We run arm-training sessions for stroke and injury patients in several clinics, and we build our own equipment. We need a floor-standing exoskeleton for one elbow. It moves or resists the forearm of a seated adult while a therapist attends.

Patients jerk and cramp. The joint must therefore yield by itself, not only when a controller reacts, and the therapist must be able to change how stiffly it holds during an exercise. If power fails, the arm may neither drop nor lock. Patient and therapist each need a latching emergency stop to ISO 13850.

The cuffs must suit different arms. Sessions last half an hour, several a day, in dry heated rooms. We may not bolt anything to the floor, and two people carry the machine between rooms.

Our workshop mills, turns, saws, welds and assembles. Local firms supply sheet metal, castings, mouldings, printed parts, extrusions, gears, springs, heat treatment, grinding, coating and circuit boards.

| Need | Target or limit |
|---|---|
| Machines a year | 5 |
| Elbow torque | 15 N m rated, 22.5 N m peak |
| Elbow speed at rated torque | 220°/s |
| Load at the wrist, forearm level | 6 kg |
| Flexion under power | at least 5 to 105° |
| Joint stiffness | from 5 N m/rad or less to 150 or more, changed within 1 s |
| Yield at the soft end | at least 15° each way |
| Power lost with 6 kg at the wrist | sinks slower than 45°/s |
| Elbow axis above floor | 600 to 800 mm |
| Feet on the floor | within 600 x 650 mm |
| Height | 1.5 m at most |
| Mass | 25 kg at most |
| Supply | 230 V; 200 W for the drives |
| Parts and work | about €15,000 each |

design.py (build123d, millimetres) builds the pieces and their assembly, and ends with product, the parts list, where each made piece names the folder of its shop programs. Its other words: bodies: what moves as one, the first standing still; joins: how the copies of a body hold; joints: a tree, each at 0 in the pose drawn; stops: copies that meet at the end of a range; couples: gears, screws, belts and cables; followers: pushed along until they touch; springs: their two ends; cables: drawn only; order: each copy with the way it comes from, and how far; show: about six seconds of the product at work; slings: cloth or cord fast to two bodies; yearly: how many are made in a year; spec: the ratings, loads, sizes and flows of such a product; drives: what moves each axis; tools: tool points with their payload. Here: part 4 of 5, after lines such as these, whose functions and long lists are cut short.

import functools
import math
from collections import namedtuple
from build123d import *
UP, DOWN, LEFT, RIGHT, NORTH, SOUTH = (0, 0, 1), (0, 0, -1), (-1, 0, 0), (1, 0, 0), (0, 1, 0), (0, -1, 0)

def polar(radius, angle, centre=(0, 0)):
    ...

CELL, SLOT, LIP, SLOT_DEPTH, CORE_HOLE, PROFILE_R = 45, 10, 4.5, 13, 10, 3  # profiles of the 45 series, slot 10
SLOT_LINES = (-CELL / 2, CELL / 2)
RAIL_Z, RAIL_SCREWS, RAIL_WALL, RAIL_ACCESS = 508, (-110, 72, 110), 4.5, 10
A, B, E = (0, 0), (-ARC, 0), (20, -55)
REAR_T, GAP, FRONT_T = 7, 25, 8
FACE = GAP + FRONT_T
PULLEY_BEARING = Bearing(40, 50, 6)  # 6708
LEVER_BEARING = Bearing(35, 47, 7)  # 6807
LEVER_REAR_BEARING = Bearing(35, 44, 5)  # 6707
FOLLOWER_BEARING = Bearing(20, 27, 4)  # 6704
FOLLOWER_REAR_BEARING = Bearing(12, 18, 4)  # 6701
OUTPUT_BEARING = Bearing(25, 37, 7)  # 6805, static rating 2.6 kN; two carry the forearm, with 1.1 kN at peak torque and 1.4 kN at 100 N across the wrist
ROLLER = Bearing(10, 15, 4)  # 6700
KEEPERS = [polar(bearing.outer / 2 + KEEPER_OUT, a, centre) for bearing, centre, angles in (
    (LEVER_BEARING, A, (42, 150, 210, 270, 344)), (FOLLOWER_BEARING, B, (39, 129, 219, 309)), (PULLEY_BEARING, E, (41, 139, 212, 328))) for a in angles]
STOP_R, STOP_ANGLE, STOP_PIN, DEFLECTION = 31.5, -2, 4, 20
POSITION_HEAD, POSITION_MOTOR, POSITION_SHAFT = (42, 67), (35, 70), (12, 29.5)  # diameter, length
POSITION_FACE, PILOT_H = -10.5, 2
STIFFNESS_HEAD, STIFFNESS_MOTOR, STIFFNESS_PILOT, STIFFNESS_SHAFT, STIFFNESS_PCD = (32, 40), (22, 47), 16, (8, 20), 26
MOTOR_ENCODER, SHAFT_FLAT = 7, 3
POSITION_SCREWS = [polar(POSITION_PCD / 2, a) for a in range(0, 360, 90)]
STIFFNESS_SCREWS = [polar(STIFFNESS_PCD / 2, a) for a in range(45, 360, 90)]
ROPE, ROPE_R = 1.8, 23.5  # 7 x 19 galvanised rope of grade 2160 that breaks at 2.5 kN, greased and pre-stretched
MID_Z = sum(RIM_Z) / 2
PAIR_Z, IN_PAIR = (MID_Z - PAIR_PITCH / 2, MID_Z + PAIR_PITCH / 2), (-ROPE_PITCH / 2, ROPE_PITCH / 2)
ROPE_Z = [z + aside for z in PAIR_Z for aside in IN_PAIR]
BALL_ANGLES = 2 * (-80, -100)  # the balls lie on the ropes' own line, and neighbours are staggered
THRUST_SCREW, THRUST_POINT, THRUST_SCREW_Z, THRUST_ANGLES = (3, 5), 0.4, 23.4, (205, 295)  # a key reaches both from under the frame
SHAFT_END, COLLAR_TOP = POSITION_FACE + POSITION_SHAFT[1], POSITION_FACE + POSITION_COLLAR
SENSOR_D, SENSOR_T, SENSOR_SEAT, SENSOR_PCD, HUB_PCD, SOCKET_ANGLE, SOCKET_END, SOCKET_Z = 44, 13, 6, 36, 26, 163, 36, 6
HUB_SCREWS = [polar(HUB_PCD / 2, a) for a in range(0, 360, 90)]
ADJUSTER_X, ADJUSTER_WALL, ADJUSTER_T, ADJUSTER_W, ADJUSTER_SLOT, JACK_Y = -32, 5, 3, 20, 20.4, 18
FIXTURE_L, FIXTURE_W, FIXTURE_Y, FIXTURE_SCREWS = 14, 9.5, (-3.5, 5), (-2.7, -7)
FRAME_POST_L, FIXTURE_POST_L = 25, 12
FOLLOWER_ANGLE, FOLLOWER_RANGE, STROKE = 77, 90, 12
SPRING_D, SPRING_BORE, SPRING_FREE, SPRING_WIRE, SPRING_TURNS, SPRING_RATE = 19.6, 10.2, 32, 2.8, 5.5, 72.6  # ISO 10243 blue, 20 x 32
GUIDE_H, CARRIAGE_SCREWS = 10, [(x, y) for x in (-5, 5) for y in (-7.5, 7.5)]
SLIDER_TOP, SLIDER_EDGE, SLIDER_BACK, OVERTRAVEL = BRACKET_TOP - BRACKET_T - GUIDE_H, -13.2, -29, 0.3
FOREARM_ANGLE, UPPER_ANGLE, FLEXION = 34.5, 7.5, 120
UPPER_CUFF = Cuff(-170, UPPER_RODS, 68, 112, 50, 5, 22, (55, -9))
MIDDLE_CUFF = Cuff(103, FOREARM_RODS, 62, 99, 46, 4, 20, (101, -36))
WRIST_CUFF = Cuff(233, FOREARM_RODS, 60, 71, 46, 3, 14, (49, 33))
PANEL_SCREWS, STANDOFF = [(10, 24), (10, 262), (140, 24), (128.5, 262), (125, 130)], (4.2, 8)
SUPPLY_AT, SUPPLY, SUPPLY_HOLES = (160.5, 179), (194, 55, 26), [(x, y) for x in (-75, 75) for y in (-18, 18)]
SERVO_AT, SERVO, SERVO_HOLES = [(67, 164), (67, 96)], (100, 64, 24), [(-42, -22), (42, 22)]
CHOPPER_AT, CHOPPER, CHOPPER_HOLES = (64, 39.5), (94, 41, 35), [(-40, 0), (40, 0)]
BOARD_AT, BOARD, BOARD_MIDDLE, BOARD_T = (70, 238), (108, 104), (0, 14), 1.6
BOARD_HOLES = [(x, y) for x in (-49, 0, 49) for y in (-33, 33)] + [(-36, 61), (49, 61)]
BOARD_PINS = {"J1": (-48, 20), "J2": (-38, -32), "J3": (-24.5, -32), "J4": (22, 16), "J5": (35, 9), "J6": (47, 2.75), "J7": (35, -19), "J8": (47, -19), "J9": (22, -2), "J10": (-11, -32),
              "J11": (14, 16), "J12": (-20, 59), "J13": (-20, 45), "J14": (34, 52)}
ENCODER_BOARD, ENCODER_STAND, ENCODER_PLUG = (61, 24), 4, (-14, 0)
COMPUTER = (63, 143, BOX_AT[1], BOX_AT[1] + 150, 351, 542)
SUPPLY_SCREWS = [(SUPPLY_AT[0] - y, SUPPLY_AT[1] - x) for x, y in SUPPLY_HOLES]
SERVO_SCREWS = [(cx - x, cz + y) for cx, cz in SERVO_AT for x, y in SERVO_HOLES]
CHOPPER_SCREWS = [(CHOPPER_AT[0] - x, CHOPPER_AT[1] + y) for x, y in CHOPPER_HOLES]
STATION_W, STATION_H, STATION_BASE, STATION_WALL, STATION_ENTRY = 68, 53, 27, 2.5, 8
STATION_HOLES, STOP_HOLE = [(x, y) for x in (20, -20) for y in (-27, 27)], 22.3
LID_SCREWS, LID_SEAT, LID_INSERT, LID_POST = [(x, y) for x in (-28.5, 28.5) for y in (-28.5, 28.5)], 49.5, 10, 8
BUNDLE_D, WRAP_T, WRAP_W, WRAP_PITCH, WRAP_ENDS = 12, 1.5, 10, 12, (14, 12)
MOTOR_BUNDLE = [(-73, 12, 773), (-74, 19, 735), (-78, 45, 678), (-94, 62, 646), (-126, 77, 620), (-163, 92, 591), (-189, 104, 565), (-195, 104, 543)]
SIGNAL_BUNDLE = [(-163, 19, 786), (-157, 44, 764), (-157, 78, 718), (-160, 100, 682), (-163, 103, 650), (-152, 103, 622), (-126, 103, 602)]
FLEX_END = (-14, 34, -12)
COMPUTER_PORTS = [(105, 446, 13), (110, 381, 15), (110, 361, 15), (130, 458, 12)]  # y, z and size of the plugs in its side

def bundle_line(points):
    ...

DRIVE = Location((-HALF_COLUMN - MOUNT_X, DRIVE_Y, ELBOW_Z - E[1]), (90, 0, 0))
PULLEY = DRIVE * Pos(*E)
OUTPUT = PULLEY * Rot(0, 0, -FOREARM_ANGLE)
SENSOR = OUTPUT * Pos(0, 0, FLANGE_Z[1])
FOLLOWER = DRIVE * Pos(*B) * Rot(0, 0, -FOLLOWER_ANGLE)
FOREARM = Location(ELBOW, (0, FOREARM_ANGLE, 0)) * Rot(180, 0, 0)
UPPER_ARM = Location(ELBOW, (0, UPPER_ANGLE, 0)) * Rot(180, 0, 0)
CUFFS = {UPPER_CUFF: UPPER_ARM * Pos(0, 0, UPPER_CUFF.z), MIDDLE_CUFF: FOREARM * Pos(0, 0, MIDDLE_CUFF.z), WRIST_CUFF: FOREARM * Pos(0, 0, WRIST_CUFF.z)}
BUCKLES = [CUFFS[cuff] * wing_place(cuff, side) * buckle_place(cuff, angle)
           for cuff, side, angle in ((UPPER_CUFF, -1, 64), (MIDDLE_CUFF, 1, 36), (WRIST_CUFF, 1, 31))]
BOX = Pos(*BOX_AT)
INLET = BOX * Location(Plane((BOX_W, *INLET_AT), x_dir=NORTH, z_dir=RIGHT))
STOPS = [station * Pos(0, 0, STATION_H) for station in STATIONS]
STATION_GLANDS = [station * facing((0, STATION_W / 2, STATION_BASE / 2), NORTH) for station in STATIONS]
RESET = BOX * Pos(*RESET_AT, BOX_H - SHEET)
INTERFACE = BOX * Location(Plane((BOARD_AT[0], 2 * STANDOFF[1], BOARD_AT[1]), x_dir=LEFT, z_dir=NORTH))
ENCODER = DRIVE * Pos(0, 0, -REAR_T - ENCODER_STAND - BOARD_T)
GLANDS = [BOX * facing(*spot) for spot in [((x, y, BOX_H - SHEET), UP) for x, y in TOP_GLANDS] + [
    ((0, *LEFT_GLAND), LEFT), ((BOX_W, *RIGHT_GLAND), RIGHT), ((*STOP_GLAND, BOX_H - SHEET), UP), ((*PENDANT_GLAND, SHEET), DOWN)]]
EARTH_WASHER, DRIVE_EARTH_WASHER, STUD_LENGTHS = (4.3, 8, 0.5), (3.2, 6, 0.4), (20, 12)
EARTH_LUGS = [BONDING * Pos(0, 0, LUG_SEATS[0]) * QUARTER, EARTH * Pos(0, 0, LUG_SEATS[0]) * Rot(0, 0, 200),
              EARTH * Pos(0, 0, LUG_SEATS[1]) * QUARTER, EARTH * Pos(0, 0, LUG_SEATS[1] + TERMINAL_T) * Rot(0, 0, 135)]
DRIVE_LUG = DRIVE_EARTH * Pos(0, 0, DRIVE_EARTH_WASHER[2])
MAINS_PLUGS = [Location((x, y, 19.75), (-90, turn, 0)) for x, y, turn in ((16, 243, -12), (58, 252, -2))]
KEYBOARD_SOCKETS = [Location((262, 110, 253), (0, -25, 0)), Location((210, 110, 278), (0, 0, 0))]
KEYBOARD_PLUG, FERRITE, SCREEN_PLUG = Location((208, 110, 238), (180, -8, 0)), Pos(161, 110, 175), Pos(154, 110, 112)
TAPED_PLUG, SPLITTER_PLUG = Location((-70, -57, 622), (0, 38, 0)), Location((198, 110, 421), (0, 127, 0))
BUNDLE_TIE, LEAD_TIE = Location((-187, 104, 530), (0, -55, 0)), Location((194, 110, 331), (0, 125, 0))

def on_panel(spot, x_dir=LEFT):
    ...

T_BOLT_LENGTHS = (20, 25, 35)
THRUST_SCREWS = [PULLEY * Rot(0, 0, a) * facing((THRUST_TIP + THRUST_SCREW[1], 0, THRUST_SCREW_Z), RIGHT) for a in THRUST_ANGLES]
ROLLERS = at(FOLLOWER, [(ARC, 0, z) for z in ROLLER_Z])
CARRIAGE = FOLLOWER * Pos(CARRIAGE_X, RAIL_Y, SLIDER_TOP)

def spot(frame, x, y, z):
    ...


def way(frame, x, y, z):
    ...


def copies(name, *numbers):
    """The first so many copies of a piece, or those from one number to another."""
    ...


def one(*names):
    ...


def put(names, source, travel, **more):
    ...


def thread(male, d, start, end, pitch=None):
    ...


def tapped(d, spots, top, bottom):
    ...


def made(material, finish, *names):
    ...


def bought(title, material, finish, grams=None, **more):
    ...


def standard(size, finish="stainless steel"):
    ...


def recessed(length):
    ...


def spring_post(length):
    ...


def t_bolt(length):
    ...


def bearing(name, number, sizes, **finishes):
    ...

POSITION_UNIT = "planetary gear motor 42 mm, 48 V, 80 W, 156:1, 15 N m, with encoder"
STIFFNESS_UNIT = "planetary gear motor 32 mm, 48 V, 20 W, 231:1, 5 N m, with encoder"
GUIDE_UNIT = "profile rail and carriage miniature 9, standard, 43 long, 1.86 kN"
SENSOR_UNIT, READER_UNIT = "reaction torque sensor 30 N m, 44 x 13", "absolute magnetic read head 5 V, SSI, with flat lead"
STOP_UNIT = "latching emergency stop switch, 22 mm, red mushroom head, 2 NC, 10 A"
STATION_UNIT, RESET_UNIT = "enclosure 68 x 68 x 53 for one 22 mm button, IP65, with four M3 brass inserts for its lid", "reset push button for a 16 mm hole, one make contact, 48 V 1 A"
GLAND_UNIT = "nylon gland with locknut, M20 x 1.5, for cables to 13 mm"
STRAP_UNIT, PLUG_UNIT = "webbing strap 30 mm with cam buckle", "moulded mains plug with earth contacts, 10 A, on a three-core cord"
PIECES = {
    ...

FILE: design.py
    **made("steel C45", "steel", "Output shaft"),
    **made("alloy steel 42CrMo4", "steel", "Curved lever"),
    **made("spring steel", "steel", "Tension spring"),
    **made("PA12", "#eeeee4 plastic", "Reader holder", "Forearm hub", "Rod clamp", "Upper cuff bar", "Forearm cuff bar", "Upper wing", "Middle wing", "Wrist wing"),
    **made("aluminium 5052-H32", "aluminium", "Box chassis", "Box left side", "Box right side", "Box back"),
    **made("FR4", "green", "Interface board", "Encoder board"),
    **made("aluminium 7075-T6", "aluminium", "Motor flange"), **made("stainless steel 303", "stainless steel", "Hub sleeve"), **made("aluminium 5052-H32", "aluminium", "Mounting plate"),
    **made("aluminium 7075-T6", "aluminium", "Hub core"), **made("stainless steel 303", "stainless steel", "Thrust ring", "Bearing spacer"), **made("aluminium 6063-T6", "aluminium", "Column cap"),
    "Foot gusset": bought("die-cast gusset 75 x 75, 88 wide, for slot 10", "zinc", "zinc steel", 420),
    "Leg gusset": bought("die-cast gusset 45 x 45 for slot 10", "aluminium A380", "zinc steel", 55),
    "Gusset bolt": t_bolt(T_BOLT_LENGTHS[0]), "Drive bolt": t_bolt(T_BOLT_LENGTHS[1]), "Long bolt": t_bolt(T_BOLT_LENGTHS[2]),
    "Flange nut": bought("serrated flange nut M8, class 8, zinc plated, DIN 6923", "steel, class 8", "zinc steel", 7.9, threads=tapped(8, [A], 0, 8)),
    **{name: standard(f"ISO7380 M{d}x{length}") for name, d, length in (
        ("Frame screw", 3, 14), ("Keeper screw", 3, 6), ("Rope clamp screw", 3, 10), ("Holder screw", 3, 16), ("Long hub screw", 4, 20), ("Hub screw", 4, 12), ("Adjuster screw", 3, 10),
        ("Encoder screw", 3, 10), ("Journal screw", 3, 20), ("Forearm screw", 4, 25), ("Rod screw", 4, 16), ("Rod clamp screw", 4, 25),
        ("Cuff screw", 4, 16), ("Supply screw", 4, 6), ("Servo screw", 4, 6), ("Board screw", 3, 6), ("Plate screw", 3, 6), ("Stop box screw", 4, 8), ("Column cap screw", 4, 16), ("Drive earth screw", 3, 6),
        ("Drive screw", 8, 20))},
    **{name: standard(size) for name, size in (
        ("End screw", "ISO10642 M4x16"), ("Lid screw", "ISO4762 M3x30"), ("Frame dowel", "ISO2338 3x10"), ("Hub washer", "ISO7089 M4"),
        ("Jack screw", "ISO4026 M3x10"), ("Rope screw", "ISO4026 M3x3"), ("Hub dowel", "ISO2338 3x10"),
        ("Travel pin", "ISO2338 3x8"), ("Post nut", "ISO4035 M3"), ("Cuff nut", "ISO4032 M4"), ("Earth nut", "ISO4032 M4"), ("Rail nut", "ISO4032 M5"), ("Box screw", "TAPPING 2.9x6.5"),
        ("Standoff", "STANDOFF M3x8"), ("Earth stud", f"STUD M4x{STUD_LENGTHS[0]}"), ("Bonding stud", f"STUD M4x{STUD_LENGTHS[1]}"))},
    **{name: standard(size, "blackened steel") for name, size in (  # class 12.9, 10.9 and 45H
        ("Rail screw", "ISO4762 M5x12"), ("Gearhead screw", "ISO10642 M4x10"), ("Flange screw", "ISO4762 M4x10"), ("Guide screw", "ISO4762 M3x8"), ("Sensor screw", "ISO4762 M3x12"), ("Bracket screw", "ISO4026 M5x6"))},
    "Track screw": recessed(8), "Stiffness screw": recessed(12), "Carriage screw": recessed(6), "Roller screw": recessed(8),
    "Thrust screw": bought("set screw with cone point ISO 4027 M3x5, 45H", "steel", "blackened steel", threads=[thread(True, THRUST_SCREW[0], (0, 0, 0), (0, 0, THRUST_SCREW[0] / 2 - THRUST_POINT - THRUST_SCREW[1]))]),
    "Fixture post": spring_post(FIXTURE_POST_L), "Frame post": spring_post(FRAME_POST_L),
    "Circlip": bought("shaft circlip DIN 471 25 x 1.2, groove 23.9 x 1.3", "spring steel", "blackened steel", 1.84),
    "Drive nut": bought("sliding nut M8 with a sprung ball, 22 long, for slot 10", "steel", "zinc steel", threads=tapped(8, [A], 1.8 - LIP, -LIP - 7.5)),
    "Earth washer": bought("serrated lock washer DIN 6798 A, M4", "spring steel", "zinc steel"), "Drive earth washer": bought("serrated lock washer DIN 6798 A, M3", "spring steel", "zinc steel"),
    "Board spacer": bought("round spacer M3 x 4, bore 3.2, outside 6, nylon", "PA6", "white plastic"),
    "Rope ball": bought("ball end 4.5, swaged on a 1.8 mm rope", "stainless steel 303", "stainless steel"),
    "Rope sleeve": bought("stop sleeve 3.5 x 9, swaged on a 1.8 mm rope", "stainless steel 303", "stainless steel"),
    "Stop pin": bought("hardened dowel pin 4 m6 x 12, steel, ISO 8734", "hardened steel, 60 HRC", "ground steel", 1.18),
    "Elbow stop pin": bought("hardened dowel pin 5 m6 x 18, steel, ISO 8734", "hardened steel, 60 HRC", "ground steel", 2.77),
    "Sensor dowel": bought("hardened dowel pin 4 m6 x 12, steel, ISO 8734", "hardened steel, 60 HRC", "ground steel", 1.18),
    "Buffer": bought("buffer bush 5 x 10 x 8, polyurethane rubber, 90 Shore A", "rubber", "black rubber"),
    "Magnet": bought("diametrically magnetised disc magnet 6 x 3, for an on-axis angle sensor", "neodymium", "nickel", 0.64),
    "Spring shim": bought("shim ring 10 x 16 x 0.5, steel, DIN 988", "steel", "steel"),
    "Key": bought("parallel key DIN6885 A 4 x 4 x 20", "steel C45", "steel"),
    **bearing("Pulley bearing", "6708-2Z", PULLEY_BEARING), **bearing("Lever bearing", "6807", LEVER_BEARING, balls="chrome"),
    **bearing("Lever rear bearing", "6707-2Z", LEVER_REAR_BEARING), **bearing("Follower bearing", "6704-2RS", FOLLOWER_BEARING, seal="black plastic"),
    **bearing("Follower rear bearing", "6701-2Z", FOLLOWER_REAR_BEARING), **bearing("Output bearing", "6805-2Z", OUTPUT_BEARING), **bearing("Roller", "6700", ROLLER, balls="chrome"),
    "Position gearhead": bought(POSITION_UNIT, "steel", "steel", 430, threads=tapped(4, POSITION_SCREWS, 0, -9)),
    "Position motor": bought(POSITION_UNIT, "steel", "black paint", 370),
    "Position shaft": bought(POSITION_UNIT, "steel", "steel", 35, threads=tapped(5, [A], SHAFT_END, SHAFT_END - 12.5)),
    "Stiffness gearhead": bought(STIFFNESS_UNIT, "steel", "steel", 200, threads=tapped(3, STIFFNESS_SCREWS, 0, -9)),
    "Stiffness motor": bought(STIFFNESS_UNIT, "steel", "light grey paint", 105),
    "Stiffness shaft": bought(STIFFNESS_UNIT, "steel", "steel", 12),
    "Carriage": bought(GUIDE_UNIT, "steel", "steel", 16, threads=tapped(3, CARRIAGE_SCREWS, GUIDE_H, GUIDE_H - 3.6)),
    "Guide rail": bought(GUIDE_UNIT, "steel", "steel", 16),
    "Die spring": bought(f"die spring ISO 10243 blue, 20 x {SPRING_FREE} free length, {SPRING_RATE} N/mm", "spring steel", "#14204a paint"),
    "Torque sensor": bought(SENSOR_UNIT, "aluminium 7075-T6", "aluminium", 60, threads=tapped(4, HUB_SCREWS, SENSOR_T, SENSOR_T - 8.5)),
    "Sensor outlet": bought(SENSOR_UNIT, "brass C360", "brass"),
    "Magnet ring": bought("absolute magnetic ring with a nonius track, 42 x 48 x 4", "ferrite", "dark grey plastic", 8),
    "Reader": bought(READER_UNIT, "PBT-GF30", "black plastic", 1), "Flat lead": bought(READER_UNIT, "polyimide", "#b0681a plastic", 0.3, flexible=True),
    **{name: bought(STRAP_UNIT, "webbing", "black fabric", flexible=True) for name in ("Upper strap", "Middle strap", "Wrist strap")},
    "Buckle": bought(STRAP_UNIT, "acetal (POM)", "black plastic"),
    "Power supply": bought("slim enclosed power supply 48 V 200 W, 4.2 A, 194 x 55 x 26", "aluminium 5052-H32", "aluminium", 470, threads=tapped(4, SUPPLY_HOLES, 0, 6)),
    "Servo drive": bought("CANopen positioning servo drive for a brushed motor with encoder, 10 to 70 V, 5 A, 15 A peak, with logic supply, enable input and ready output", "aluminium 6063-T6", "dark grey paint", 200,
                          threads=tapped(4, SERVO_HOLES, 0, 6)),
    "Brake chopper": bought("brake chopper with its resistor, cuts in at 51 V, takes 25 W, 300 W peak", "aluminium 6063-T6", "dark grey paint", 130, threads=tapped(4, CHOPPER_HOLES, 0, 6)),
    "Computer": bought("fanless real-time computer 230 V 30 W with CAN, SPI and SSI ports", "aluminium 6063-T6", "aluminium", 1800,
                       threads=[thread(False, 5, (x, COMPUTER[2], RAIL_Z), (x, COMPUTER[2] + 10, RAIL_Z)) for x in RAIL_SCREWS[1:]]),
    "Mains inlet": bought("IEC appliance inlet with switch and fuse, C14, 10 A, snap-in, 1.5 mm", "PA6", "black plastic", 25),
    "Cord connector": bought("IEC cord connector C13, 10 A", "PVC", "black plastic", 25),
    "Stop button body": bought(STOP_UNIT, "PA6", "yellow plastic", 12, threads=[thread(True, 22, (0, 0, 0), (0, 0, -13), 1)]),
    "Stop button head": bought(STOP_UNIT, "PA6", "red plastic", 12), "Stop button contacts": bought(STOP_UNIT, "PA6", "dark grey plastic", 28),
    "Stop button nut": bought(STOP_UNIT, "PA6", "black plastic", 2, threads=[thread(False, 22, (0, 0, 0), (0, 0, 5), 1)]),
    "Stop box": bought(STATION_UNIT, "ABS", "grey plastic", 45, threads=[thread(False, 20, (0, STATION_W / 2, STATION_BASE / 2), (0, STATION_W / 2 - STATION_ENTRY, STATION_BASE / 2), 1.5)]
                       + tapped(3, LID_SCREWS, STATION_BASE, STATION_BASE - LID_INSERT)),
    "Stop box lid": bought(STATION_UNIT, "ABS", "yellow plastic", 40),
    "Stop box gland": bought("nylon gland M20 x 1.5, for cables of 6 to 13 mm", "PA6", "black plastic", 13, threads=[thread(True, 20, (0, 0, 0), (0, 0, -8), 1.5)]),
    "Slot nut": bought("hammer nut for profile 45, slot 10, M4, steel", "steel", "zinc steel", threads=tapped(4, [A], -1.5, -LIP - 3.8)),
    "Reset button": bought(RESET_UNIT, "stainless steel 304", "stainless steel", 16, threads=[thread(True, 16, (0, 0, 0), (0, 0, -15), 1)]),
    "Reset button nut": bought(RESET_UNIT, "brass C360", "nickel", 2.4, threads=[thread(False, 16, (0, 0, 0), (0, 0, 3), 1)]),
    "Gland": bought(GLAND_UNIT, "PA6", "black plastic", 13, threads=[thread(True, 20, (0, 0, 0), (0, 0, -8), 1.5)]),
    "Gland nut": bought(GLAND_UNIT, "PA6", "black plastic", 2, threads=[thread(False, 20, (0, 0, 0), (0, 0, 6), 1.5)]),
    "Earth terminal": bought("bare ring lug M4, 1.5 mm2", "copper", "tin"), "Drive earth terminal": bought("bare ring lug M3, 1.5 mm2", "copper", "tin"),
    "Motor plug": bought("round keyed plug and socket, 12 poles, 5 A", "PA6", "black plastic", 14), "Signal plug": bought("keyed plug and socket for ribbon cable, 20 poles", "PA6", "black plastic", 5),
    "Sensor plug": bought("round plug, 5 poles", "PVC", "black plastic", 5),
    "Mains plug": bought(PLUG_UNIT, "PVC", "black plastic", 45), "Plug pins": bought(PLUG_UNIT, "brass C360", "nickel"), "Plug contact": bought(PLUG_UNIT, "brass C260", "nickel"),
    "Keyboard socket": bought("mini-DIN socket on a lead", "PVC", "light grey plastic", 8), "Keyboard plug": bought("mini-DIN plug on a lead", "PVC", "#8f7fc8 plastic", 8),
    **{name: bought("spiral wrap for bundles of 12 to 35 mm", "LDPE", "black plastic", flexible=True) for name in ("Motor wrap", "Signal wrap")},
    "Bundle tie": bought("hook-and-loop tie, 16 wide", "webbing", "black fabric", flexible=True), "Lead tie": bought("nylon cable tie, 3.6 wide", "PA6", "white plastic", flexible=True),
    "Splitter plug": bought("mini-DIN plug on a Y lead", "PVC", "light grey plastic", 8),
    "Ferrite": bought("ferrite sleeve on a lead", "PVC", "black plastic", 20), "Screen plug": bought("VGA plug on a lead", "PVC", "#1c2c9a plastic", 25),
}

WINGS = [(f"{side} {name.lower()}", f"{name}-{k}", cuff, sign) for name, cuff in (("Upper wing", UPPER_CUFF), ("Middle wing", MIDDLE_CUFF), ("Wrist wing", WRIST_CUFF))
         for k, (side, sign) in enumerate((("left", -1), ("right", 1)), 1)]
ON_WINGS = {"Upper wing-1": one("Upper strap", "Buckle"), "Middle wing-2": ["Middle strap-1", "Buckle-2"], "Wrist wing-2": ["Wrist strap-1", "Buckle-3"]}

BODIES = {
    "frame": one("Column"),
    "pulley": one("Pulley", "Rope clamp", "Rope clamp screw", "Position gearhead", "Position motor", "Motor flange", "Thrust ring") + copies("Gearhead screw", 4)
    + copies("Flange screw", 4) + copies("Pulley bearing inner", 2) + copies("Rope ball", 4) + copies("Output bearing outer", 2) + copies("Thrust screw", 2),
    "forearm": (one("Position shaft", "Key", "Output shaft", "Bearing spacer", "Circlip", "Magnet ring", "Torque sensor", "Sensor outlet", "Sensor plug", "Forearm hub", "Hub core")
                + copies("Output bearing inner", 2) + copies("Sensor screw", 4) + copies("Forearm screw", 4) + copies("Forearm rod", 2) + copies("Rod screw", 2) + copies("Forearm cuff bar", 4)
                + copies("Sensor dowel", 2) + copies("Hub sleeve", 4) + copies("Hub washer", 4) + copies("Cuff screw", 5, 12) + copies("Cuff nut", 5, 12)),
    # Only its ropes hold a fixture against the adjuster: on the slack pair the spring draws it up to 16 mm away
    "lever": (one("Curved lever", "Cable track", "Track screw", "Front hub", "Rear hub", "Magnet", "Adjuster", "Jack screw", "Lever bearing inner", "Lever rear bearing inner")
              + copies("Hub dowel", 3) + copies("Long hub screw", 2) + copies("Hub screw", 5) + copies("Adjuster screw", 2) + copies("Rope fixture", 2) + copies("Rope screw", 4)
              + copies("Rope sleeve", 4) + copies("Fixture post", 2) + copies("Post nut", 3, 4)),
    "follower": (one("Follower bracket", "Stiffness shaft", "Follower journal", "Travel pin", "Carriage", "Follower bearing inner", "Follower rear bearing inner", "Die spring")
                 + copies("Bracket screw", 2) + copies("Journal screw", 2) + copies("Carriage screw", 4)),
    "slider": one("Slider", "Guide rail", "Spring guide", "Spring shim", "Roller pin") + copies("Guide screw", 2) + copies("Roller inner", 2) + copies("Roller cap", 2) + copies("Roller screw", 2),
    "rear roller": one("Roller outer", "Roller balls"),
    "front roller": ["Roller outer-2", "Roller balls-2"],
    **{body: [copy] + ON_WINGS.get(copy, []) for body, copy, _, _ in WINGS},
}

BOARD_POSTS, PANEL_POSTS = copies("Standoff", len(BOARD_HOLES)), copies("Standoff", len(BOARD_HOLES) + 1, len(BOARD_HOLES) + len(PANEL_SCREWS))
JOINS = (
    [[ring, seat, "press"] for ring, seat in (
        ("Pulley bearing inner-1", "Pulley-1"), ("Output bearing inner-1", "Output shaft-1"), ("Output bearing inner-2", "Output shaft-1"),
        ("Earth stud-1", "Box chassis-1"), ("Bonding stud-1", "Box chassis-1"), ("Lever rear bearing inner-1", "Rear hub-1"), ("Follower rear bearing inner-1", "Follower bracket-1"),
        ("Stop pin-1", "Front plate-1"), ("Elbow stop pin-1", "Front plate-1"), ("Elbow stop pin-2", "Front plate-1"), ("Travel pin-1", "Follower bracket-1"))]
    # the three front bearings go in last, so they slide on, with retaining compound
    + [[ring, seat, "glue"] for ring, seat in (("Pulley bearing inner-2", "Pulley-1"), ("Lever bearing inner-1", "Front hub-1"), ("Follower bearing inner-1", "Follower journal-1"))]
    + [[dowel, bar, "press"] for dowel, bar in zip(copies("Frame dowel", 4), 2 * ["Spacer bar-1", "Spacer bar-3"])] + [[dowel, "Hub core-1", "press"] for dowel in copies("Sensor dowel", 2)]
    + [[dowel, "Curved lever-1", "press"] for dowel in copies("Hub dowel", 3)] + [[standoff, "Mounting plate-1", "press"] for standoff in BOARD_POSTS] + [[standoff, "Box chassis-1", "press"] for standoff in PANEL_POSTS]
    + [[stud, "Slider-1", "glue"] for stud in one("Spring guide", "Roller pin")]
    + [["Hub core-1", "Forearm hub-1", "glue"], ["Buffer-1", "Elbow stop pin-1", "glue"], ["Circlip-1", "Output shaft-1", "snap"]]
    + [["Magnet-1", "Rear hub-1", "glue"], ["Magnet ring-1", "Output shaft-1", "glue"], ["Reader-1", "Reader holder-1", "glue"], ["Mains inlet-1", "Box right side-1", "snap"]]
    + [[f"Rod clamp-{k}", f"Upper rod-{k}", "clamp"] for k in (1, 2)]
    + [[bar, rod, "clamp"] for bars, rods in ((copies("Upper cuff bar", 2), "Upper rod"), (copies("Forearm cuff bar", 4), "Forearm rod")) for bar in bars for rod in copies(rods, 2)])

FLEXED = FOREARM_ANGLE - UPPER_ANGLE
ALONG_AXES = [0, 1, 0]
JOINTS = [
    # The pulley yields both ways. One way winds the open ropes and the other the crossed ones, so the lever rises alike for both.
    # The lifted track pushes the follower toward soft, so the controller keeps the torque where the stiffness gearhead holds it with its rated 5 N m:
    # 2.5 N m at a setting of 10 degrees (the whole range), 6.8 at 20, 12 at 30, the rated 15 from 35 on, and peaks of 22.5 from 45 on. At 90 the peak comes at 7 degrees.
    # While it holds a setting, the stiffness motor gets 0.4 A at most: a harder jerk then turns it back toward soft, at 6.3 N m on the gearhead and 5.1 N m on the carriage.
    {"name": "deflection", "type": "hinge", "on": "frame", "moves": "pulley", "at": spot(PULLEY, 0, 0, MID_Z), "axis": ALONG_AXES, "range": [-DEFLECTION, DEFLECTION], "after": {"stiffness": 10 - FOLLOWER_ANGLE}},
    # The elbow's stop pins stand in the frame, so they hold whatever the pulley yields; the controller keeps 2 degrees off them.
    {"name": "elbow", "type": "hinge", "on": "pulley", "moves": "forearm", "at": spot(PULLEY, 0, 0, FACE), "axis": ALONG_AXES, "range": [-FLEXED, FLEXION - FLEXED]},
    {"name": "lever", "type": "hinge", "on": "frame", "moves": "lever", "at": spot(DRIVE, *A, MID_Z), "axis": ALONG_AXES, "range": [0, DEFLECTION]},
    {"name": "stiffness", "type": "hinge", "on": "frame", "moves": "follower", "at": spot(DRIVE, *B, MID_Z), "axis": ALONG_AXES, "range": [-FOLLOWER_ANGLE, FOLLOWER_RANGE - FOLLOWER_ANGLE]},
    {"name": "spring", "type": "slide", "on": "follower", "moves": "slider", "at": spot(CARRIAGE, 0, 0, 5), "axis": way(FOLLOWER, *LEFT), "range": [-OVERTRAVEL, STROKE]},
    *[{"name": name, "type": "hinge", "on": "slider", "moves": name, "at": spot(place, 0, 0, ROLLER.width / 2), "axis": ALONG_AXES} for name, place in zip(("rear roller", "front roller"), ROLLERS)],
    *[{"name": body, "type": "hinge", "on": "frame" if cuff is UPPER_CUFF else "forearm", "moves": body, "at": spot(CUFFS[cuff], sign * cuff.rods / 2, 0, 0), "axis": way(CUFFS[cuff], *UP), "slack": True}
      for body, _, cuff, sign in WINGS]]


def lead(d, finish, *runs):
    """A cable through runs of points, each run (body, point, point, ...); it passes each point parallel to the line between its neighbours."""
    stops = [(body, Vector(point)) for body, *points in runs for point in points]
    ways = [(stops[min(k + 1, len(stops) - 1)][1] - stops[max(k - 1, 0)][1]).normalized() for k in range(len(stops))]
    return {"d": d, "finish": finish, "through": [[body, [round(v, 2) for v in point], [round(v, 3) for v in heading]] for (body, point), heading in zip(stops, ways)]}

def rope(k, sense, tail):
    """From its ball round the pulley, across to the lever's track, and through its fixture; sense is 1 for an open rope and -1 for a crossed one. A pair's free ends lie together."""
    z, beside = ROPE_Z[k], math.copysign(ROPE / 2, IN_PAIR[k % 2])
    line = math.degrees(math.atan2(-E[1], -E[0]))
    leave = line - 90 if sense > 0 else line + math.degrees(math.acos(2 * ROPE_R / math.hypot(*E)))
    end, land = leave - 360 * (sense < 0), leave - 180 * (sense < 0)

    def wrap(body, centre, first, last, steps):
        angles = [first + (last - first) * step / steps for step in range(steps + 1)]
        return [[body, spot(DRIVE, *polar(ROPE_R, a, centre), z), way(DRIVE, *polar(1, a + math.copysign(90, last - first)), 0)] for a in angles]

    straight = [["lever", spot(DRIVE, x, ROPE_R, z), way(DRIVE, *LEFT)] for x in (ADJUSTER_X, ADJUSTER_X - FIXTURE_L - 1)]
    free_end = lead(ROPE, "steel", ("lever", straight[1][1], *[spot(DRIVE, x, y, PAIR_Z[k // 2] + aside + beside) for x, y, aside in tail]))["through"][1:]
    return {"d": ROPE, "finish": "steel", "through": wrap("pulley", E, BALL_ANGLES[k], end, 4) + wrap("lever", A, land, 90, 3) + straight + free_end}


def supply_terminal(end, k):
    """End 1: live, neutral and earth at k = -1, 0 and 1. End -1: +48 V and 0 V at k = -0.5 and 0.5."""
    return spot(on_panel(SUPPLY_AT, DOWN), end * (SUPPLY[0] / 2 - 8), 9.5 * k, 17.5)


def drive_terminal(k, x, power=True):
    return spot(on_panel(SERVO_AT[k]), x, (7 - SERVO[1] / 2) * (1 if power else -1), SERVO[2] + 8)


def through_gland(k, x=0, y=0):
    """From outside to inside."""
    return [spot(GLANDS[k], x, y, z) for z in (30, 10, -12)]


def in_box(*points):
    return [spot(BOX, *point) for point in points]


def into(terminal):
    """A wire comes to its terminal from the box's open back."""
    return [(terminal[0], terminal[1] + 10, terminal[2]), terminal]


def out_of(terminal):
    return into(terminal)[::-1]


def along_bundle(points):
    line = bundle_line(points)
    return [line @ (k / 12) for k in range(13)]


# Electrics
# 230 V mains: plug, fused and switched inlet (2 A slow), power supply. The earth wire goes to a stud inside the box's roof, and on to the supply and, in the motor bundle, the drive's frame.
#   The computer's bonding lead has a stud of its own outside.
# 48 V, 4.2 A from the power supply: interface board J1, fuse F1 (5 A), the safety relays K1 and K2 in series, a soft-start transistor, then J2 and J3 to the two servo drives and J10 to the brake chopper.
#   The chopper burns what the motors give back when they lower or resist the arm (22 W steady, 41 W peak), and holds the rail at 51 V; it stays on the drives when the relays open.
# 48 V, 0.5 A behind fuse F2: the relays' coils, the 5 V converter and, by J7 and J8, the drives' logic, which so keeps its counts through a stop.
# Stop buttons: four-core cables to J4 (the operator's) and J11 (the wearer's), in series; one contact of each breaks the coils' feed and the other their return. The relays then cut the motors' rail and both enable inputs.
#   They stay out until the reset button on J9 is pressed, and a relay that has welded blocks that reset. The soft start is shut again 0.4 s after a stop, before a reset can be made.
# Short-circuit braking: both motors' leads pass the changeover relay K3, by J12 and J13. It is held in by the enable line and the position drive's ready output (J14).
#   A stop, a fault of that drive or a loss of mains drops it, and lays 4.7 ohms across each motor: 24 N m s a radian at the elbow, and 5.3 A from full speed.
#   With 6 kg at the wrist the forearm then sinks at about 35 degrees a second, and after 5 s meets the buffer at 4. It is not locked, so the wearer can still move it slowly.
# 5 V, 0.5 A from the interface board's converter: J5 to the signal plug, for the lever's encoder board (SPI, six wires) and the forearm's read head (SSI, four wires). Both are absolute.
# Position motor (1.9 A rated, limited to 2.9 A): upper servo drive, J12, motor bundle, motor plug, red and blue leads. Its encoder: six thin wires to the motor plug, and a grey cable to the same drive.
# Stiffness motor (0.65 A rated, limited to 0.8 A, and to 0.4 A while it holds): lower servo drive, J13, and on by the same ways; its encoder has a grey cable of its own. There are no holding brakes and no fans.
# Each drive closes its position or torque loop on its own encoder. A CAN bus (J6, J7, J8) takes the set points to them, and brings position and current back to the computer.
# At power-up, before anyone is strapped in, the stiffness drive homes on its stop at 90 degrees with 0.2 A; the elbow's angle is known from the ring without a move.
# The torque follows from the lever's angle and the stiffness setting, and its sign from the ring's angle less the position motor's.
# The computer has its own mains cord; one cable from J6 carries the CAN bus and both angles to it.
# The torque sensor is for calibration on the bench; in use its plug hangs taped at the forearm.
POSITION_REAR = POSITION_FACE - POSITION_HEAD[1] - POSITION_MOTOR[1]
STIFFNESS_REAR = -REAR_T - STIFFNESS_HEAD[1] - STIFFNESS_MOTOR[1]
RED, BLUE, BROWN, GREY, BLACK, WHITE, EARTH_GREEN = "#c02a28 plastic", "#1f56c0 plastic", "brown plastic", "#8a9199 plastic", "black plastic", "white plastic", "#9ab428 plastic"


def board_pin(name, aside=0):
    x, y = BOARD_PINS[name]
    lying = name in ("J2", "J3", "J10", "J12", "J13")
    return spot(INTERFACE, x + aside * lying, y + aside * (not lying), BOARD_T + 9)


def ribbon(colours, *points):
    return [lead(1.2, colour, ("frame", *[(x, y + 0.8 * k, z - 1.1 * k) for x, y, z in points])) for k, colour in enumerate(colours)]


ROPE_TAILS = ([(-49, 27.5, -4.5), (-54.5, 40, -6.5), (-55, 63, 2)], [(-52, 26.5, 5.5), (-59, 37, 6), (-70, 46, 6)])
CABLES = [
    *[rope(k, sense, ROPE_TAILS[k // 2]) for k, sense in enumerate((1, 1, -1, -1))],
    *[lead(4, BLACK, ("lever", *[spot(DRIVE, x, y, z + aside) for x, y, aside in tail[1:]])) for z, tail in zip(PAIR_Z, ROPE_TAILS)],  # tape on the ropes' free ends
    # motor leads, with slack for the pulley's swing
    lead(3, RED, ("pulley", spot(PULLEY, 0, 22, POSITION_REAR + 2), (-120, 112, 742)), ("frame", (-122, 45, 758), (-121, 10, 786), (-117, 9, 805), (-104, 9, 818), (-87, 9, 820), (-75, 8, 809), (-73, 8, 793))),
    lead(3, BLUE, ("pulley", spot(PULLEY, 0, -22, POSITION_REAR + 2), (-92, 122, 682), (-88, 100, 715)), ("frame", (-108, 50, 752), (-115, 12, 786), (-111, 12, 803), (-100, 12, 813), (-84, 12, 815), (-71, 12, 807), (-69, 12, 793))),
    lead(3, RED, ("frame", spot(DRIVE, B[0], 15, STIFFNESS_REAR + 2), (-160, 70, 780), (-105, 32, 768), (-91, 12, 778), (-83, 0, 800), (-90, 2, 825), (-86, 14, 832), (-77, 17, 814), (-76, 14, 793))),
    lead(3, BLUE, ("frame", spot(DRIVE, B[0], -15, STIFFNESS_REAR + 2), (-160, 72, 748), (-102, 30, 760), (-88, 8, 776), (-79, -2, 800), (-86, 0, 826), (-82, 12, 834), (-72, 17, 814), (-71, 15, 793))),
    # the two bundles in spiral wrap
    lead(BUNDLE_D, GREY, ("frame", *along_bundle(MOTOR_BUNDLE), spot(BUNDLE_TIE, 0, 0, 0), *through_gland(2))),
    lead(BUNDLE_D, "#20305a plastic", ("frame", *along_bundle(SIGNAL_BUNDLE), *through_gland(0))),
    # each motor's pair goes from its drive to the braking relay, and from there into the bundle
    lead(5, BLACK, ("frame", through_gland(2)[2], *in_box((26, 46, 304), (44, 60, 302), (68, 61, 299), (84, 52, 297)), *into(board_pin("J12", 5)))),
    lead(5, BLACK, ("frame", through_gland(2)[2], *in_box((26, 45, 298), (44, 60, 290), (72, 56, 286)), *into(board_pin("J13", 5)))),
    lead(5, BLACK, ("frame", *out_of(board_pin("J12", -5)), *in_box((99, 54, 290), (104, 66, 262), (97, 68, 205), (86, 59, 165), (79, 58, 143)), *into(drive_terminal(0, -10)))),
    lead(5, BLACK, ("frame", *out_of(board_pin("J13", -5)), *in_box((104, 43, 280), (114, 46, 250), (116, 47, 200), (116, 56, 110), (96, 66, 82), (80, 62, 73)), *into(drive_terminal(1, -10)))),
    lead(3, GREY, ("frame", *out_of(board_pin("J14")), *in_box((24, 46, 274), (18, 54, 220), (30, 54, 196)), *into(drive_terminal(0, 22, False)))),
    lead(6, GREY, ("frame", through_gland(0)[2], *in_box((37, 44, 290), (36, 46, 262)), *into(board_pin("J5")))),
    # motor encoders; their gland has an insert with two holes
    *[lead(1.2, colour, ("pulley", spot(PULLEY, k - 2.5, 10, POSITION_REAR - MOTOR_ENCODER), (-112 + k, 154, 730), (-108 + k, 105, 738)),
           ("frame", (-102 + k, 48, 752), (-97 + 1.4 * k, 14, 780), (-96 + 1.4 * k, 12, 802 - k), (-88 + 0.5 * k, 12, 813 - k), (-79, 10 + k, 806), (-76, 10 + k, 799)))
      for k, colour in enumerate(("#2c8a48 plastic", WHITE, "#50408c plastic", "#e0c020 plastic", BLUE, RED))],
    lead(5, GREY, ("frame", (-66, 18, 773), (-64, 50, 720), (-95, 78, 660), (-102, 85, 612), (-92, 85, 597), (-78, 85, 596), (-68, 85, 620), (-64, 90, 655), (-66, 99, 650), (-68, 101, 612), *through_gland(1, -2.7),
                   *in_box((72, 52, 285), (76, 60, 220)), *into(drive_terminal(0, -15, False)))),
    lead(5, GREY, ("frame", spot(DRIVE, B[0], 0, STIFFNESS_REAR - MOTOR_ENCODER), (-175, 116, 760), (-110, 122, 755), (-80, 126, 680), (-70, 126, 605), (-62, 126, 578), (-48, 126, 572), (-38, 124, 595),
                   (-42, 118, 640), (-58, 108, 640), *through_gland(1, 2.7), *in_box((80, 56, 285), (90, 68, 215), (88, 64, 150)), *into(drive_terminal(1, -15, False)))),
    # angle sensors
    *ribbon((BROWN, RED, "#e0a020 plastic", "#2c8a48 plastic", BLUE, WHITE), (-178, 8, 795), (-163, 8, 806), (-146, 8, 810), (-153, 10, 800), (-124, 10, 796), (-104, 10, 785), (-112, 12, 770), spot(ENCODER, -4, 8, -14), spot(ENCODER, *ENCODER_PLUG, -6)),
    *[lead(1.2, colour, ("frame", spot(DRIVE, *FLEX_END), (-149 + 0.8 * k, 6, 791 - k), (-154, 8 + 1.3 * k, 788))) for k, colour in enumerate((BLACK, RED, WHITE, BLUE))],
    lead(3, WHITE, ("forearm", spot(SENSOR * Rot(0, 0, SOCKET_ANGLE), SOCKET_END, 0, SOCKET_Z), (-156, -57, 733), (-172, -57, 712), (-175, -57, 667), (-200, -56, 605), (-198, -57, 580), (-194, -57, 546),
                    (-180, -57, 520), (-152, -57, 502), (-122, -57, 514), (-110, -57, 549), (-93, -56, 589), spot(TAPED_PLUG, 2, 0, -18))),
    lead(3, WHITE, ("forearm", (-175, -57, 667), (-159, -54, 638), (-128, -53, 617), (-102, -55, 609), spot(TAPED_PLUG, -2, 0, -18))),  # its spare length, doubled back close behind the cuff's upper bar and under the tape
    # earth
    lead(3, EARTH_GREEN, ("frame", spot(DRIVE_LUG, 17, 0, 2), (-223, 6, 712), (-217, 12, 706), (-206, 16, 724), (-208, 22, 752), (-198, 26, 779), (-172, 24, 796),
                          (-154, 18, 801), (-135, 16, 807), (-111, 16, 815), (-90, 16, 819), (-76, 14, 812), (-73, 12, 799))),
    lead(3, EARTH_GREEN, ("frame", spot(EARTH_LUGS[0], 17, 0, 2), (-33, 110, 554), *[(-20 + 3 * k + dx, 126 + dy, z) for k in range(2) for dx, dy, z in ((0, -3, 572), (2, 10, 574), (2, 11, 554), (2, -1, 553))],
                          (-10, 124, 570), (40, 132, 562), (125, 126, 552), (160, 114, 538), (191, 110, 455), (194, 98, 423), (180, 98, 390), (160, 108, 402), (COMPUTER[1], 130, 420))),
    lead(3, EARTH_GREEN, ("frame", spot(INLET, 0, -11.5, -32), *in_box((148, 34, 48), (127, 58, 110), (126, 68, 200), (124, 70, 270), (106, 71, 296), (80, 68, 304)), *[spot(EARTH_LUGS[1], x, 0, 2) for x in (27, 17)])),
    lead(2.5, EARTH_GREEN, ("frame", *[spot(EARTH_LUGS[2], x, 0, 2) for x in (17, 23)], *in_box((118, 24, 298), (124, 44, 270), (121, 50, 200), (128, 48, 104)), *into(supply_terminal(1, 1)))),
    lead(2.5, EARTH_GREEN, ("frame", *[spot(EARTH_LUGS[3], x, 0, 2) for x in (17, 25)], *in_box((74, 22, 311), (46, 24, 310), (26, 34, 307)), through_gland(2)[2])),
    # mains and 48 V in the box
    lead(2.5, BROWN, ("frame", spot(INLET, 4, 14, -32), *in_box((158, 32, 67), (166, 46, 76)), *into(supply_terminal(1, -1)))),
    lead(2.5, BLUE, ("frame", spot(INLET, -4, 14, -32), *in_box((150, 24, 66), (154, 46, 74)), *into(supply_terminal(1, 0)))),
    *[lead(2.5, colour, ("frame", *out_of(supply_terminal(-1, k)), spot(BOX, 140, 48, 264 - 5 * k), *into(board_pin("J1", -5 * k)))) for colour, k in ((RED, -0.5), (BLACK, 0.5))],
    *[lead(2.5, colour, ("frame", *out_of(board_pin(pin, aside)), *in_box(*[(x - aside, y, z) for x, y, z in points]), *into(terminal(aside))))
      for pin, points, terminal in (("J2", [(104, 54, 186), (70, 54, 150)], lambda x: drive_terminal(0, 10 + x)), ("J3", [(100, 60, 186), (104, 58, 120), (70, 56, 84)], lambda x: drive_terminal(1, 10 + x)),
                                    ("J10", [(88, 54, 196), (112, 66, 160), (112, 68, 70)], lambda x: spot(on_panel(CHOPPER_AT), 10 - CHOPPER[0] / 2 + x, 0, CHOPPER[2] + 8)))
      for colour, aside in ((RED, -2.5), (BLACK, 2.5))],
    *[lead(4, GREY, ("frame", *out_of(board_pin(pin)), *in_box(*points), *into(drive_terminal(k, 10, False))))
      for k, (pin, points) in enumerate((("J7", [(44, 54, 204)]), ("J8", [(28, 50, 200), (36, 54, 140)])))],
    # the cable of the operator's stop runs down the column's rear slot; the wearer's leaves the box's floor, passes under the beam and lies in a coil
    lead(6, GREY, ("frame", spot(STOPS[0], 0, 12, -40), *[spot(STATION_GLANDS[0], 0, 0, z) for z in (-12, 10, 32)], (8, 90, 1192), (18, 80, 1145), (SLOT_LINES[1], 46, 1105), (SLOT_LINES[1], 37, 1060), (SLOT_LINES[1], 37, 1020),
                   (SLOT_LINES[1], 37, 740), (SLOT_LINES[1], 37, 700), (18, 60, 660), (1, 98, 612), *through_gland(4), *in_box((134, 46, 292), (84, 48, 266)), *into(board_pin("J4")))),
    lead(6, GREY, ("frame", spot(STOPS[1], 0, 12, -40), *[spot(STATION_GLANDS[1], 0, 0, z) for z in (-12, 10, 32)], (-20, -225, 4),
                   *[(*polar(95 - k, 225 + 45 * k, (90, -190)), 3 + 6 * (k // 7)) for k in range(1, 21)], (100, -95, 17), (40, -55, 5), (20, 20, 3), (20, 75, 12), (20, 110, 60), (20, 115, 150), *through_gland(5),
                   *in_box((158, 56, 44), (148, 52, 90), (142, 52, 190), (90, 60, 246)), *into(board_pin("J11")))),
    *[lead(1.5, BLACK, ("frame", spot(RESET, x, 0, -33), *in_box((160 + x, 52, 282), (90, 54, 240 + x)), *into(board_pin("J9", x / 3)))) for x in (-4, 4)],
    # to the computer, and its own leads
    lead(8, GREY, ("frame", *out_of(board_pin("J6")), *in_box((40, 62, 226), (110, 68, 140), (160, 58, 108)), *through_gland(3)[::-1], (125, 118, 304), (168, 112, 280), (208, 110, 286), (210, 110, 312),
                   spot(LEAD_TIE, 0, -3, 0), (COMPUTER[1] + 30, *COMPUTER_PORTS[2][:2]))),
    lead(5, GREY, ("frame", (COMPUTER[1], 122, 372), (172, 118, 350), spot(LEAD_TIE, 0, 3, 0), (214, 116, 306), (212, 116, 268), (188, 116, 226), (150, 120, 198), (120, 140, 230), (112, 160, COMPUTER[4]))),
    lead(6, GREY, ("frame", (COMPUTER[1] + 30, *COMPUTER_PORTS[0][:2]), *[spot(SPLITTER_PLUG, 0, 0, z) for z in (-18, 18)])),
    lead(4, GREY, ("frame", spot(SPLITTER_PLUG, 0, 0, 18), (220, 110, 395), (224, 110, 360), (238, 110, 305), spot(KEYBOARD_SOCKETS[0], 0, 0, 18))),
    lead(4, GREY, ("frame", spot(SPLITTER_PLUG, 0, 0, 18), (218, 106, 396), (212, 104, 370), (210, 106, 330), spot(KEYBOARD_SOCKETS[1], 0, 0, 18))),
    lead(4, GREY, ("frame", (100, 150, COMPUTER[4]), (102, 140, 210), (140, 125, 175), (185, 114, 186), spot(KEYBOARD_PLUG, 0, 0, 28), spot(KEYBOARD_PLUG, 0, 0, 18))),
    lead(5, BLUE, ("frame", (COMPUTER[1] + 30, *COMPUTER_PORTS[3][:2]), (200, 122, 440), (214, 122, 365), (211, 122, 212), (172, 122, 122), (100, 170, 30), (34, 201, 3), (4, 225, 3), (-13, 263, 3), (-9, 314, 3), (30, 400, 3))),
    lead(7, BLACK, ("frame", (COMPUTER[1] + 30, *COMPUTER_PORTS[1][:2]), (186, 116, 360), (162, 112, 270), *[spot(FERRITE, 0, 0, z) for z in (35, 20, -20, -28)], spot(SCREEN_PLUG, 0, 0, 20))),
    lead(7, BLACK, ("frame", spot(INLET, 0, -13.5, 42), (122, 85, 245), (105, 170, 150), (75, 300, 60), (25, 365, 25), spot(MAINS_PLUGS[0], 0, 0, 85), spot(MAINS_PLUGS[0], 0, 0, 53))),
    lead(7, WHITE, ("frame", (120, 180, COMPUTER[4]), (118, 195, 280), (115, 290, 90), (85, 365, 25), spot(MAINS_PLUGS[1], 0, 0, 85), spot(MAINS_PLUGS[1], 0, 0, 53))),
]

FRONT, BEHIND = SOUTH, NORTH
AXIS_X, AXIS_Y = way(FOLLOWER, *RIGHT), way(FOLLOWER, *NORTH)


def against(direction):
    return [-v for v in direction]


def ring_pair(name, number=1, *more):
    return [f"{name} {part}-{number}" for part in ("outer", "inner", *more)]


def cuff_order(bars, first_bar, wing_name, first_screw, source, travel):
    """A bar with its two screws, both wings and the other bar slide onto the rods."""
    def bar(k):
        name, numbers = f"{bars}-{first_bar + k}", (first_screw + 2 * k, first_screw + 2 * k + 1)
        return [{"group": name.lower(), "steps": [{"put": [name]}, put(copies("Cuff nut", *numbers), BEHIND, 8), put(copies("Cuff screw", *numbers), FRONT, 22)]}, put([f"@{name.lower()}"], source, travel)]

    return [*bar(0), *[put([copy], source, travel) for copy in copies(wing_name, 2)], *bar(1)]


def earth_stack(first, *lugs):
    """What goes on a stud: a washer and a nut, and the same again over each lot of lugs."""
    return [copy for k, lot in enumerate([[], *lugs], first) for copy in [f"Earth terminal-{n}" for n in lot] + [f"Earth washer-{k}", f"Earth nut-{k}"]]


def stop_order(k):
    """A stop box gets its gland, and its lid with the button."""
    lid, screws = f"stop lid {k}", len(LID_SCREWS)
    return [put([f"Stop box gland-{k}"], way(STATION_GLANDS[k - 1], *UP), 10),
            {"group": lid, "steps": [{"put": [f"Stop box lid-{k}"]}, put([f"Stop button body-{k}", f"Stop button head-{k}"], UP, 16),
                                     put([f"Stop button nut-{k}"], DOWN, 25), put([f"Stop button contacts-{k}"], DOWN, 15)]},
            put([f"@{lid}"], UP, 25), put(copies("Lid screw", screws * (k - 1) + 1, screws * k), UP, 36)]


DOWN_FOREARM, DOWN_UPPER_ARM = way(FOREARM, *UP), way(UPPER_ARM, *UP)
# The drive is built on the bench; every screw that goes into its metal gets medium threadlocker. Pins and rings are pressed in their groups, and these slide in by hand
DRIVE_ORDER = [
    {"put": one("End plate")}, put(copies("Spacer bar", 3), LEFT, 10), put(copies("End screw", 6), RIGHT, 20), put(copies("Frame dowel", 2), BEHIND, 8), put(copies("Frame dowel", 3, 4), FRONT, 8),
    {"group": "rear plate", "steps": [
        {"put": one("Rear plate")}, put(one("Stiffness gearhead", "Stiffness motor", "Stiffness shaft"), BEHIND, 25), put(copies("Stiffness screw", 4), FRONT, 15)]},
    put(["@rear plate"], BEHIND, 10), put(copies("Frame screw", 3), BEHIND, 16),
    {"group": "follower", "steps": [
        {"put": one("Slider")}, put(one("Spring guide"), against(AXIS_X), 8), put(one("Roller pin"), FRONT, 20),
        put(ring_pair("Roller", 1, "balls"), BEHIND, 8), put(ring_pair("Roller", 2, "balls"), FRONT, 8),
        put(one("Roller cap"), BEHIND, 6), put(["Roller cap-2"], FRONT, 6), put(one("Roller screw"), BEHIND, 8), put(["Roller screw-2"], FRONT, 8),
        put(one("Guide rail", "Carriage"), FRONT, 15),
        *[put([screw], FRONT, 15, aside={"Carriage-1": [shift * v for v in AXIS_X]}) for screw, shift in zip(copies("Guide screw", 2), (14.3, -2))],
        put(one("Spring shim"), against(AXIS_X), 6), put(one("Die spring"), against(AXIS_X), 10),
        {"group": "bracket", "steps": [{"put": one("Follower bracket")}, put(ring_pair("Follower rear bearing"), BEHIND, 6),
                                       put(one("Follower journal"), FRONT, 6), put(copies("Journal screw", 2), FRONT, 22)]},
        {"put": ["@bracket"], "path": [[-4.5 * v for v in AXIS_X], [0, -30, 0]]}, put(copies("Carriage screw", 4), FRONT, 8), put(one("Travel pin"), against(AXIS_Y), 25)]},
    put(["@follower"], FRONT, 30), put(copies("Bracket screw", 2), against(AXIS_X), 30),
    put(one("Corner block", "Post block"), FRONT, 30), put(copies("Frame screw", 4, 5), BEHIND, 16),
    {"group": "pulley", "steps": [{"put": one("Pulley")}, put(ring_pair("Pulley bearing"), BEHIND, 10), put(copies("Rope ball", 4), DOWN, 8), put(one("Rope clamp"), DOWN, 5), put(one("Rope clamp screw"), DOWN, 10)]},
    put(["@pulley"], FRONT, 40),
    {"group": "lever", "steps": [
        {"put": one("Curved lever")}, put(one("Hub dowel"), FRONT, 8), put(copies("Hub dowel", 2, 3), BEHIND, 8), put(one("Cable track"), BEHIND, 25), put(one("Track screw"), FRONT, 10),
        put(one("Rear hub"), BEHIND, 8), put(ring_pair("Lever rear bearing"), BEHIND, 10), put(copies("Hub screw", 4, 5), BEHIND, 14), put(one("Magnet"), BEHIND, 5),
        put(one("Front hub"), FRONT, 8), put(one("Adjuster"), UP, 15), put(copies("Adjuster screw", 2), UP, 12), put(one("Jack screw"), LEFT, 12)]},
    put(["@lever"], FRONT, 40),
    {"group": "front plate", "steps": [{"put": one("Front plate")}, put(one("Stop pin"), BEHIND, 10), put(copies("Elbow stop pin", 2), FRONT, 10)]},
    put(["@front plate"], FRONT, 15), put(copies("Frame screw", 6, 10), FRONT, 16),
    put(ring_pair("Pulley bearing", 2), FRONT, 8), put(ring_pair("Lever bearing", 1, "balls"), FRONT, 12), put(ring_pair("Follower bearing", 1, "seal"), FRONT, 8),
    put(copies("Long hub screw", 2) + copies("Hub screw", 3), FRONT, 22), put(copies("Keeper screw", len(KEEPERS)), FRONT, 8), put(one("Buffer"), FRONT, 10),
    {"group": "position motor", "steps": [
        {"put": one("Position gearhead", "Position motor", "Position shaft")}, put(one("Key"), way(OUTPUT, *RIGHT), 5), put(one("Motor flange"), FRONT, 32), put(copies("Gearhead screw", 4), FRONT, 22)]},
    put(["@position motor"], BEHIND, 35), put(copies("Flange screw", 4), FRONT, 40),
    {"group": "output", "steps": [
        {"put": one("Output shaft")}, put(ring_pair("Output bearing", 2), BEHIND, 42), put(one("Bearing spacer"), BEHIND, 35), put(one("Thrust ring"), BEHIND, 35),
        put(ring_pair("Output bearing"), BEHIND, 26), put(one("Circlip"), BEHIND, 18), put(one("Magnet ring"), FRONT, 6)]},
    put(["@output"], FRONT, 50), *[put([screw], way(place, *UP), 15) for screw, place in zip(copies("Thrust screw", 2), THRUST_SCREWS)],
    put(one("Reader holder"), FRONT, 10), put(copies("Holder screw", 2), FRONT, 18), put(one("Reader", "Flat lead"), FRONT, 6),
    put(one("Torque sensor", "Sensor outlet"), FRONT, 5), put(copies("Sensor screw", 4), FRONT, 22),
    # each rope is threaded through the adjuster and its fixture; with the pulley midway between its stops, all four are marked under the same pull, and their sleeves are swaged at the marks.
    # A key through the post block then turns the jack screw, which takes out the slack of both pairs
    *[step for k in (1, 2) for step in (
        {"group": f"fixture {k}", "steps": [{"put": [f"Rope fixture-{k}"]}, put(copies("Rope sleeve", 2 * k - 1, 2 * k), LEFT, 12), put(copies("Rope screw", 2 * k - 1, 2 * k), UP, 6)]}, put([f"@fixture {k}"], UP, 12))],
    put(copies("Post nut", 4), UP, 5), put(copies("Fixture post", 2) + copies("Frame post", 2), UP, 18), put(copies("Tension spring", 2), UP, 8),
    put(copies("Board spacer", 2), BEHIND, 5), put(one("Encoder board"), BEHIND, 5), put(copies("Encoder screw", 2), BEHIND, 12),
    put(one("Drive earth washer"), BEHIND, 5), put(one("Drive earth terminal"), BEHIND, 5), put(one("Drive earth screw"), BEHIND, 8),
]
ORDER = [
    # stand
    {"put": one("Beam")},
    put(copies("Gusset bolt", 2), LEFT, 40), put(copies("Gusset bolt", 3, 4), RIGHT, 40), put(copies("Gusset bolt", 8, 9), LEFT, 200), put(copies("Gusset bolt", 10, 11), RIGHT, 160),
    put(["Leg gusset-1", "Leg gusset-3"], FRONT, 25), put(["Leg gusset-2", "Leg gusset-4"], BEHIND, 25), put(["Flange nut-1", "Flange nut-3"], FRONT, 12), put(["Flange nut-2", "Flange nut-4"], BEHIND, 12),
    put(copies("Gusset bolt", 5, 7) + one("Long bolt"), DOWN, 40), put(copies("Flange nut", 5, 7) + ["Flange nut-18"], UP, 28), put(copies("Leg", 2), FRONT, 370),
    put(copies("Foot gusset", 2), UP, 25), put(copies("Flange nut", 8, 11), UP, 12),
    put(copies("Gusset bolt", 12, 13), RIGHT, 25), put(copies("Gusset bolt", 14, 15), LEFT, 25), put(copies("Flange nut", 12, 13), LEFT, 12), put(copies("Flange nut", 14, 15), RIGHT, 12),
    put(one("Column"), UP, 90), *[put([bolt], UP, 500) for bolt in copies("Drive bolt", 2)[::-1] + one("Drive nut")], put(copies("Long bolt", 2, 5), UP, 700),
    # the finished drive goes on its two T-bolts; its screw and both nuts come in through the frame's windows, and are slackened there to set the elbow's height
    {"group": "drive", "steps": DRIVE_ORDER}, put(["@drive"], LEFT, 30),
    {"put": one("Drive screw"), "path": [[-21, 0, 0], [0, -45, 0]]}, {"put": copies("Flange nut", 16, 17), "path": [[-14, 0, 0], [0, -45, 0]]},
    # arm
    {"group": "forearm", "steps": [
        {"put": one("Forearm hub")}, {"group": "core", "steps": [{"put": one("Hub core")}, put(copies("Sensor dowel", 2), BEHIND, 8)]}, put(["@core"], BEHIND, 15),
        put(copies("Forearm rod", 2), DOWN_FOREARM, 55), put(copies("Rod screw", 2), BEHIND, 18),
        *cuff_order("Forearm cuff bar", 1, "Middle wing", 5, DOWN_FOREARM, 240), *cuff_order("Forearm cuff bar", 3, "Wrist wing", 9, DOWN_FOREARM, 110)]},
    put(["@forearm"], FRONT, 20), put(copies("Hub sleeve", 4), FRONT, 22), put(copies("Hub washer", 4), FRONT, 5), put(copies("Forearm screw", 4), FRONT, 28),
    {"group": "upper arm", "steps": [
        {"put": one("Cross arm")}, put(copies("Rod clamp", 2), FRONT, 10), put(copies("Upper rod", 2), against(DOWN_UPPER_ARM), 110), put(copies("Rod clamp screw", 4), FRONT, 28),
        *cuff_order("Upper cuff bar", 1, "Upper wing", 1, DOWN_UPPER_ARM, 80)]},
    put(["@upper arm"], FRONT, 40), put(copies("Flange nut", 19, 20), FRONT, 14),
    *[{"put": one(f"{name} strap"), "in_place": "threaded"} for name in ("Upper", "Middle", "Wrist")],
    *[put([f"Buckle-{k}"], way(place, *NORTH), 15) for k, place in enumerate(BUCKLES, 1)],
    # box and computer
    {"group": "box", "steps": [
        {"put": one("Box chassis")}, put(PANEL_POSTS, FRONT, 10),
        put(one("Box rail"), FRONT, 10), put(one("Rail screw"), FRONT, 32), put(one("Rail nut"), BEHIND, 8),
        put(copies("Gland", 2) + ["Gland-5"], UP, 10), put(copies("Gland nut", 2) + ["Gland nut-5"], DOWN, 8), put(["Gland-6"], DOWN, 10), put(["Gland nut-6"], UP, 8),
        put(one("Bonding stud"), DOWN, 14), *[put([copy], UP, 12) for copy in earth_stack(1, [1])],
        put(one("Earth stud"), UP, 22), *[put([copy], DOWN, 20) for copy in earth_stack(3, [2], [3, 4])],
        put(one("Box left side"), LEFT, 20), put(one("Box right side"), RIGHT, 20), put(copies("Box screw", 4), DOWN, 8), put(copies("Box screw", 5, 8), UP, 8),
        put(["Gland-3"], LEFT, 10), {"put": ["Gland nut-3"], "path": [[8, 0, 0], [0, 0, -30], [0, 70, 0]]}, put(["Gland-4"], RIGHT, 10), put(["Gland nut-4"], LEFT, 8), put(one("Mains inlet"), RIGHT, 35),
        put(one("Computer"), BEHIND, 10), put(copies("Rail screw", 2, 3), FRONT, 32)]},
    put(["@box"], BEHIND, 35), put(copies("Flange nut", 21, 22), BEHIND, 12),
    put(one("Reset button"), UP, 36), put(one("Reset button nut"), DOWN, 32),
    # the mounting plate is fitted out on the bench, and wired to inlet and glands through the open back
    {"group": "panel", "steps": [
        {"put": one("Mounting plate")}, put(BOARD_POSTS, FRONT, 10), put(one("Power supply", "Brake chopper") + copies("Servo drive", 2), BEHIND, 10),
        put(copies("Supply screw", len(SUPPLY_SCREWS)) + copies("Servo screw", len(SERVO_SCREWS + CHOPPER_SCREWS)), FRONT, 8),
        put(one("Interface board"), BEHIND, 10), put(copies("Board screw", len(BOARD_HOLES)), BEHIND, 8)]},
    put(["@panel"], BEHIND, 75), put(copies("Plate screw", len(PANEL_SCREWS)), BEHIND, 70),
    put(one("Box back"), BEHIND, 10), put(copies("Box screw", 9, 14), BEHIND, 8), put(one("Cord connector"), RIGHT, 20),
    # stop buttons
    put(copies("Slot nut", 2), UP, 40), put(one("Column cap"), UP, 50), put(copies("Column cap screw", 2), RIGHT, 18),
    put(one("Stop box"), UP, 10), put(copies("Stop box screw", len(STATION_HOLES)), UP, 40), *stop_order(1),
    {"group": "hand-held stop", "steps": [{"put": ["Stop box-2"]}, *stop_order(2)]}, put(["@hand-held stop"], FRONT, 100),
    put(one("Motor plug", "Signal plug"), UP, 40), put(one("Sensor plug"), RIGHT, 200),
    *[put([f"Mains plug-{k}", f"Plug pins-{k}"] + copies("Plug contact", 2 * k - 1, 2 * k), UP, 50) for k in (1, 2)],

    put(copies("Keyboard socket", 2) + one("Keyboard plug", "Splitter plug", "Ferrite", "Screen plug"), BEHIND, 60),
    *[{"put": [copy], "in_place": "wound"} for copy in one("Motor wrap", "Signal wrap", "Bundle tie")], {"put": one("Lead tie"), "in_place": "tied"},
]
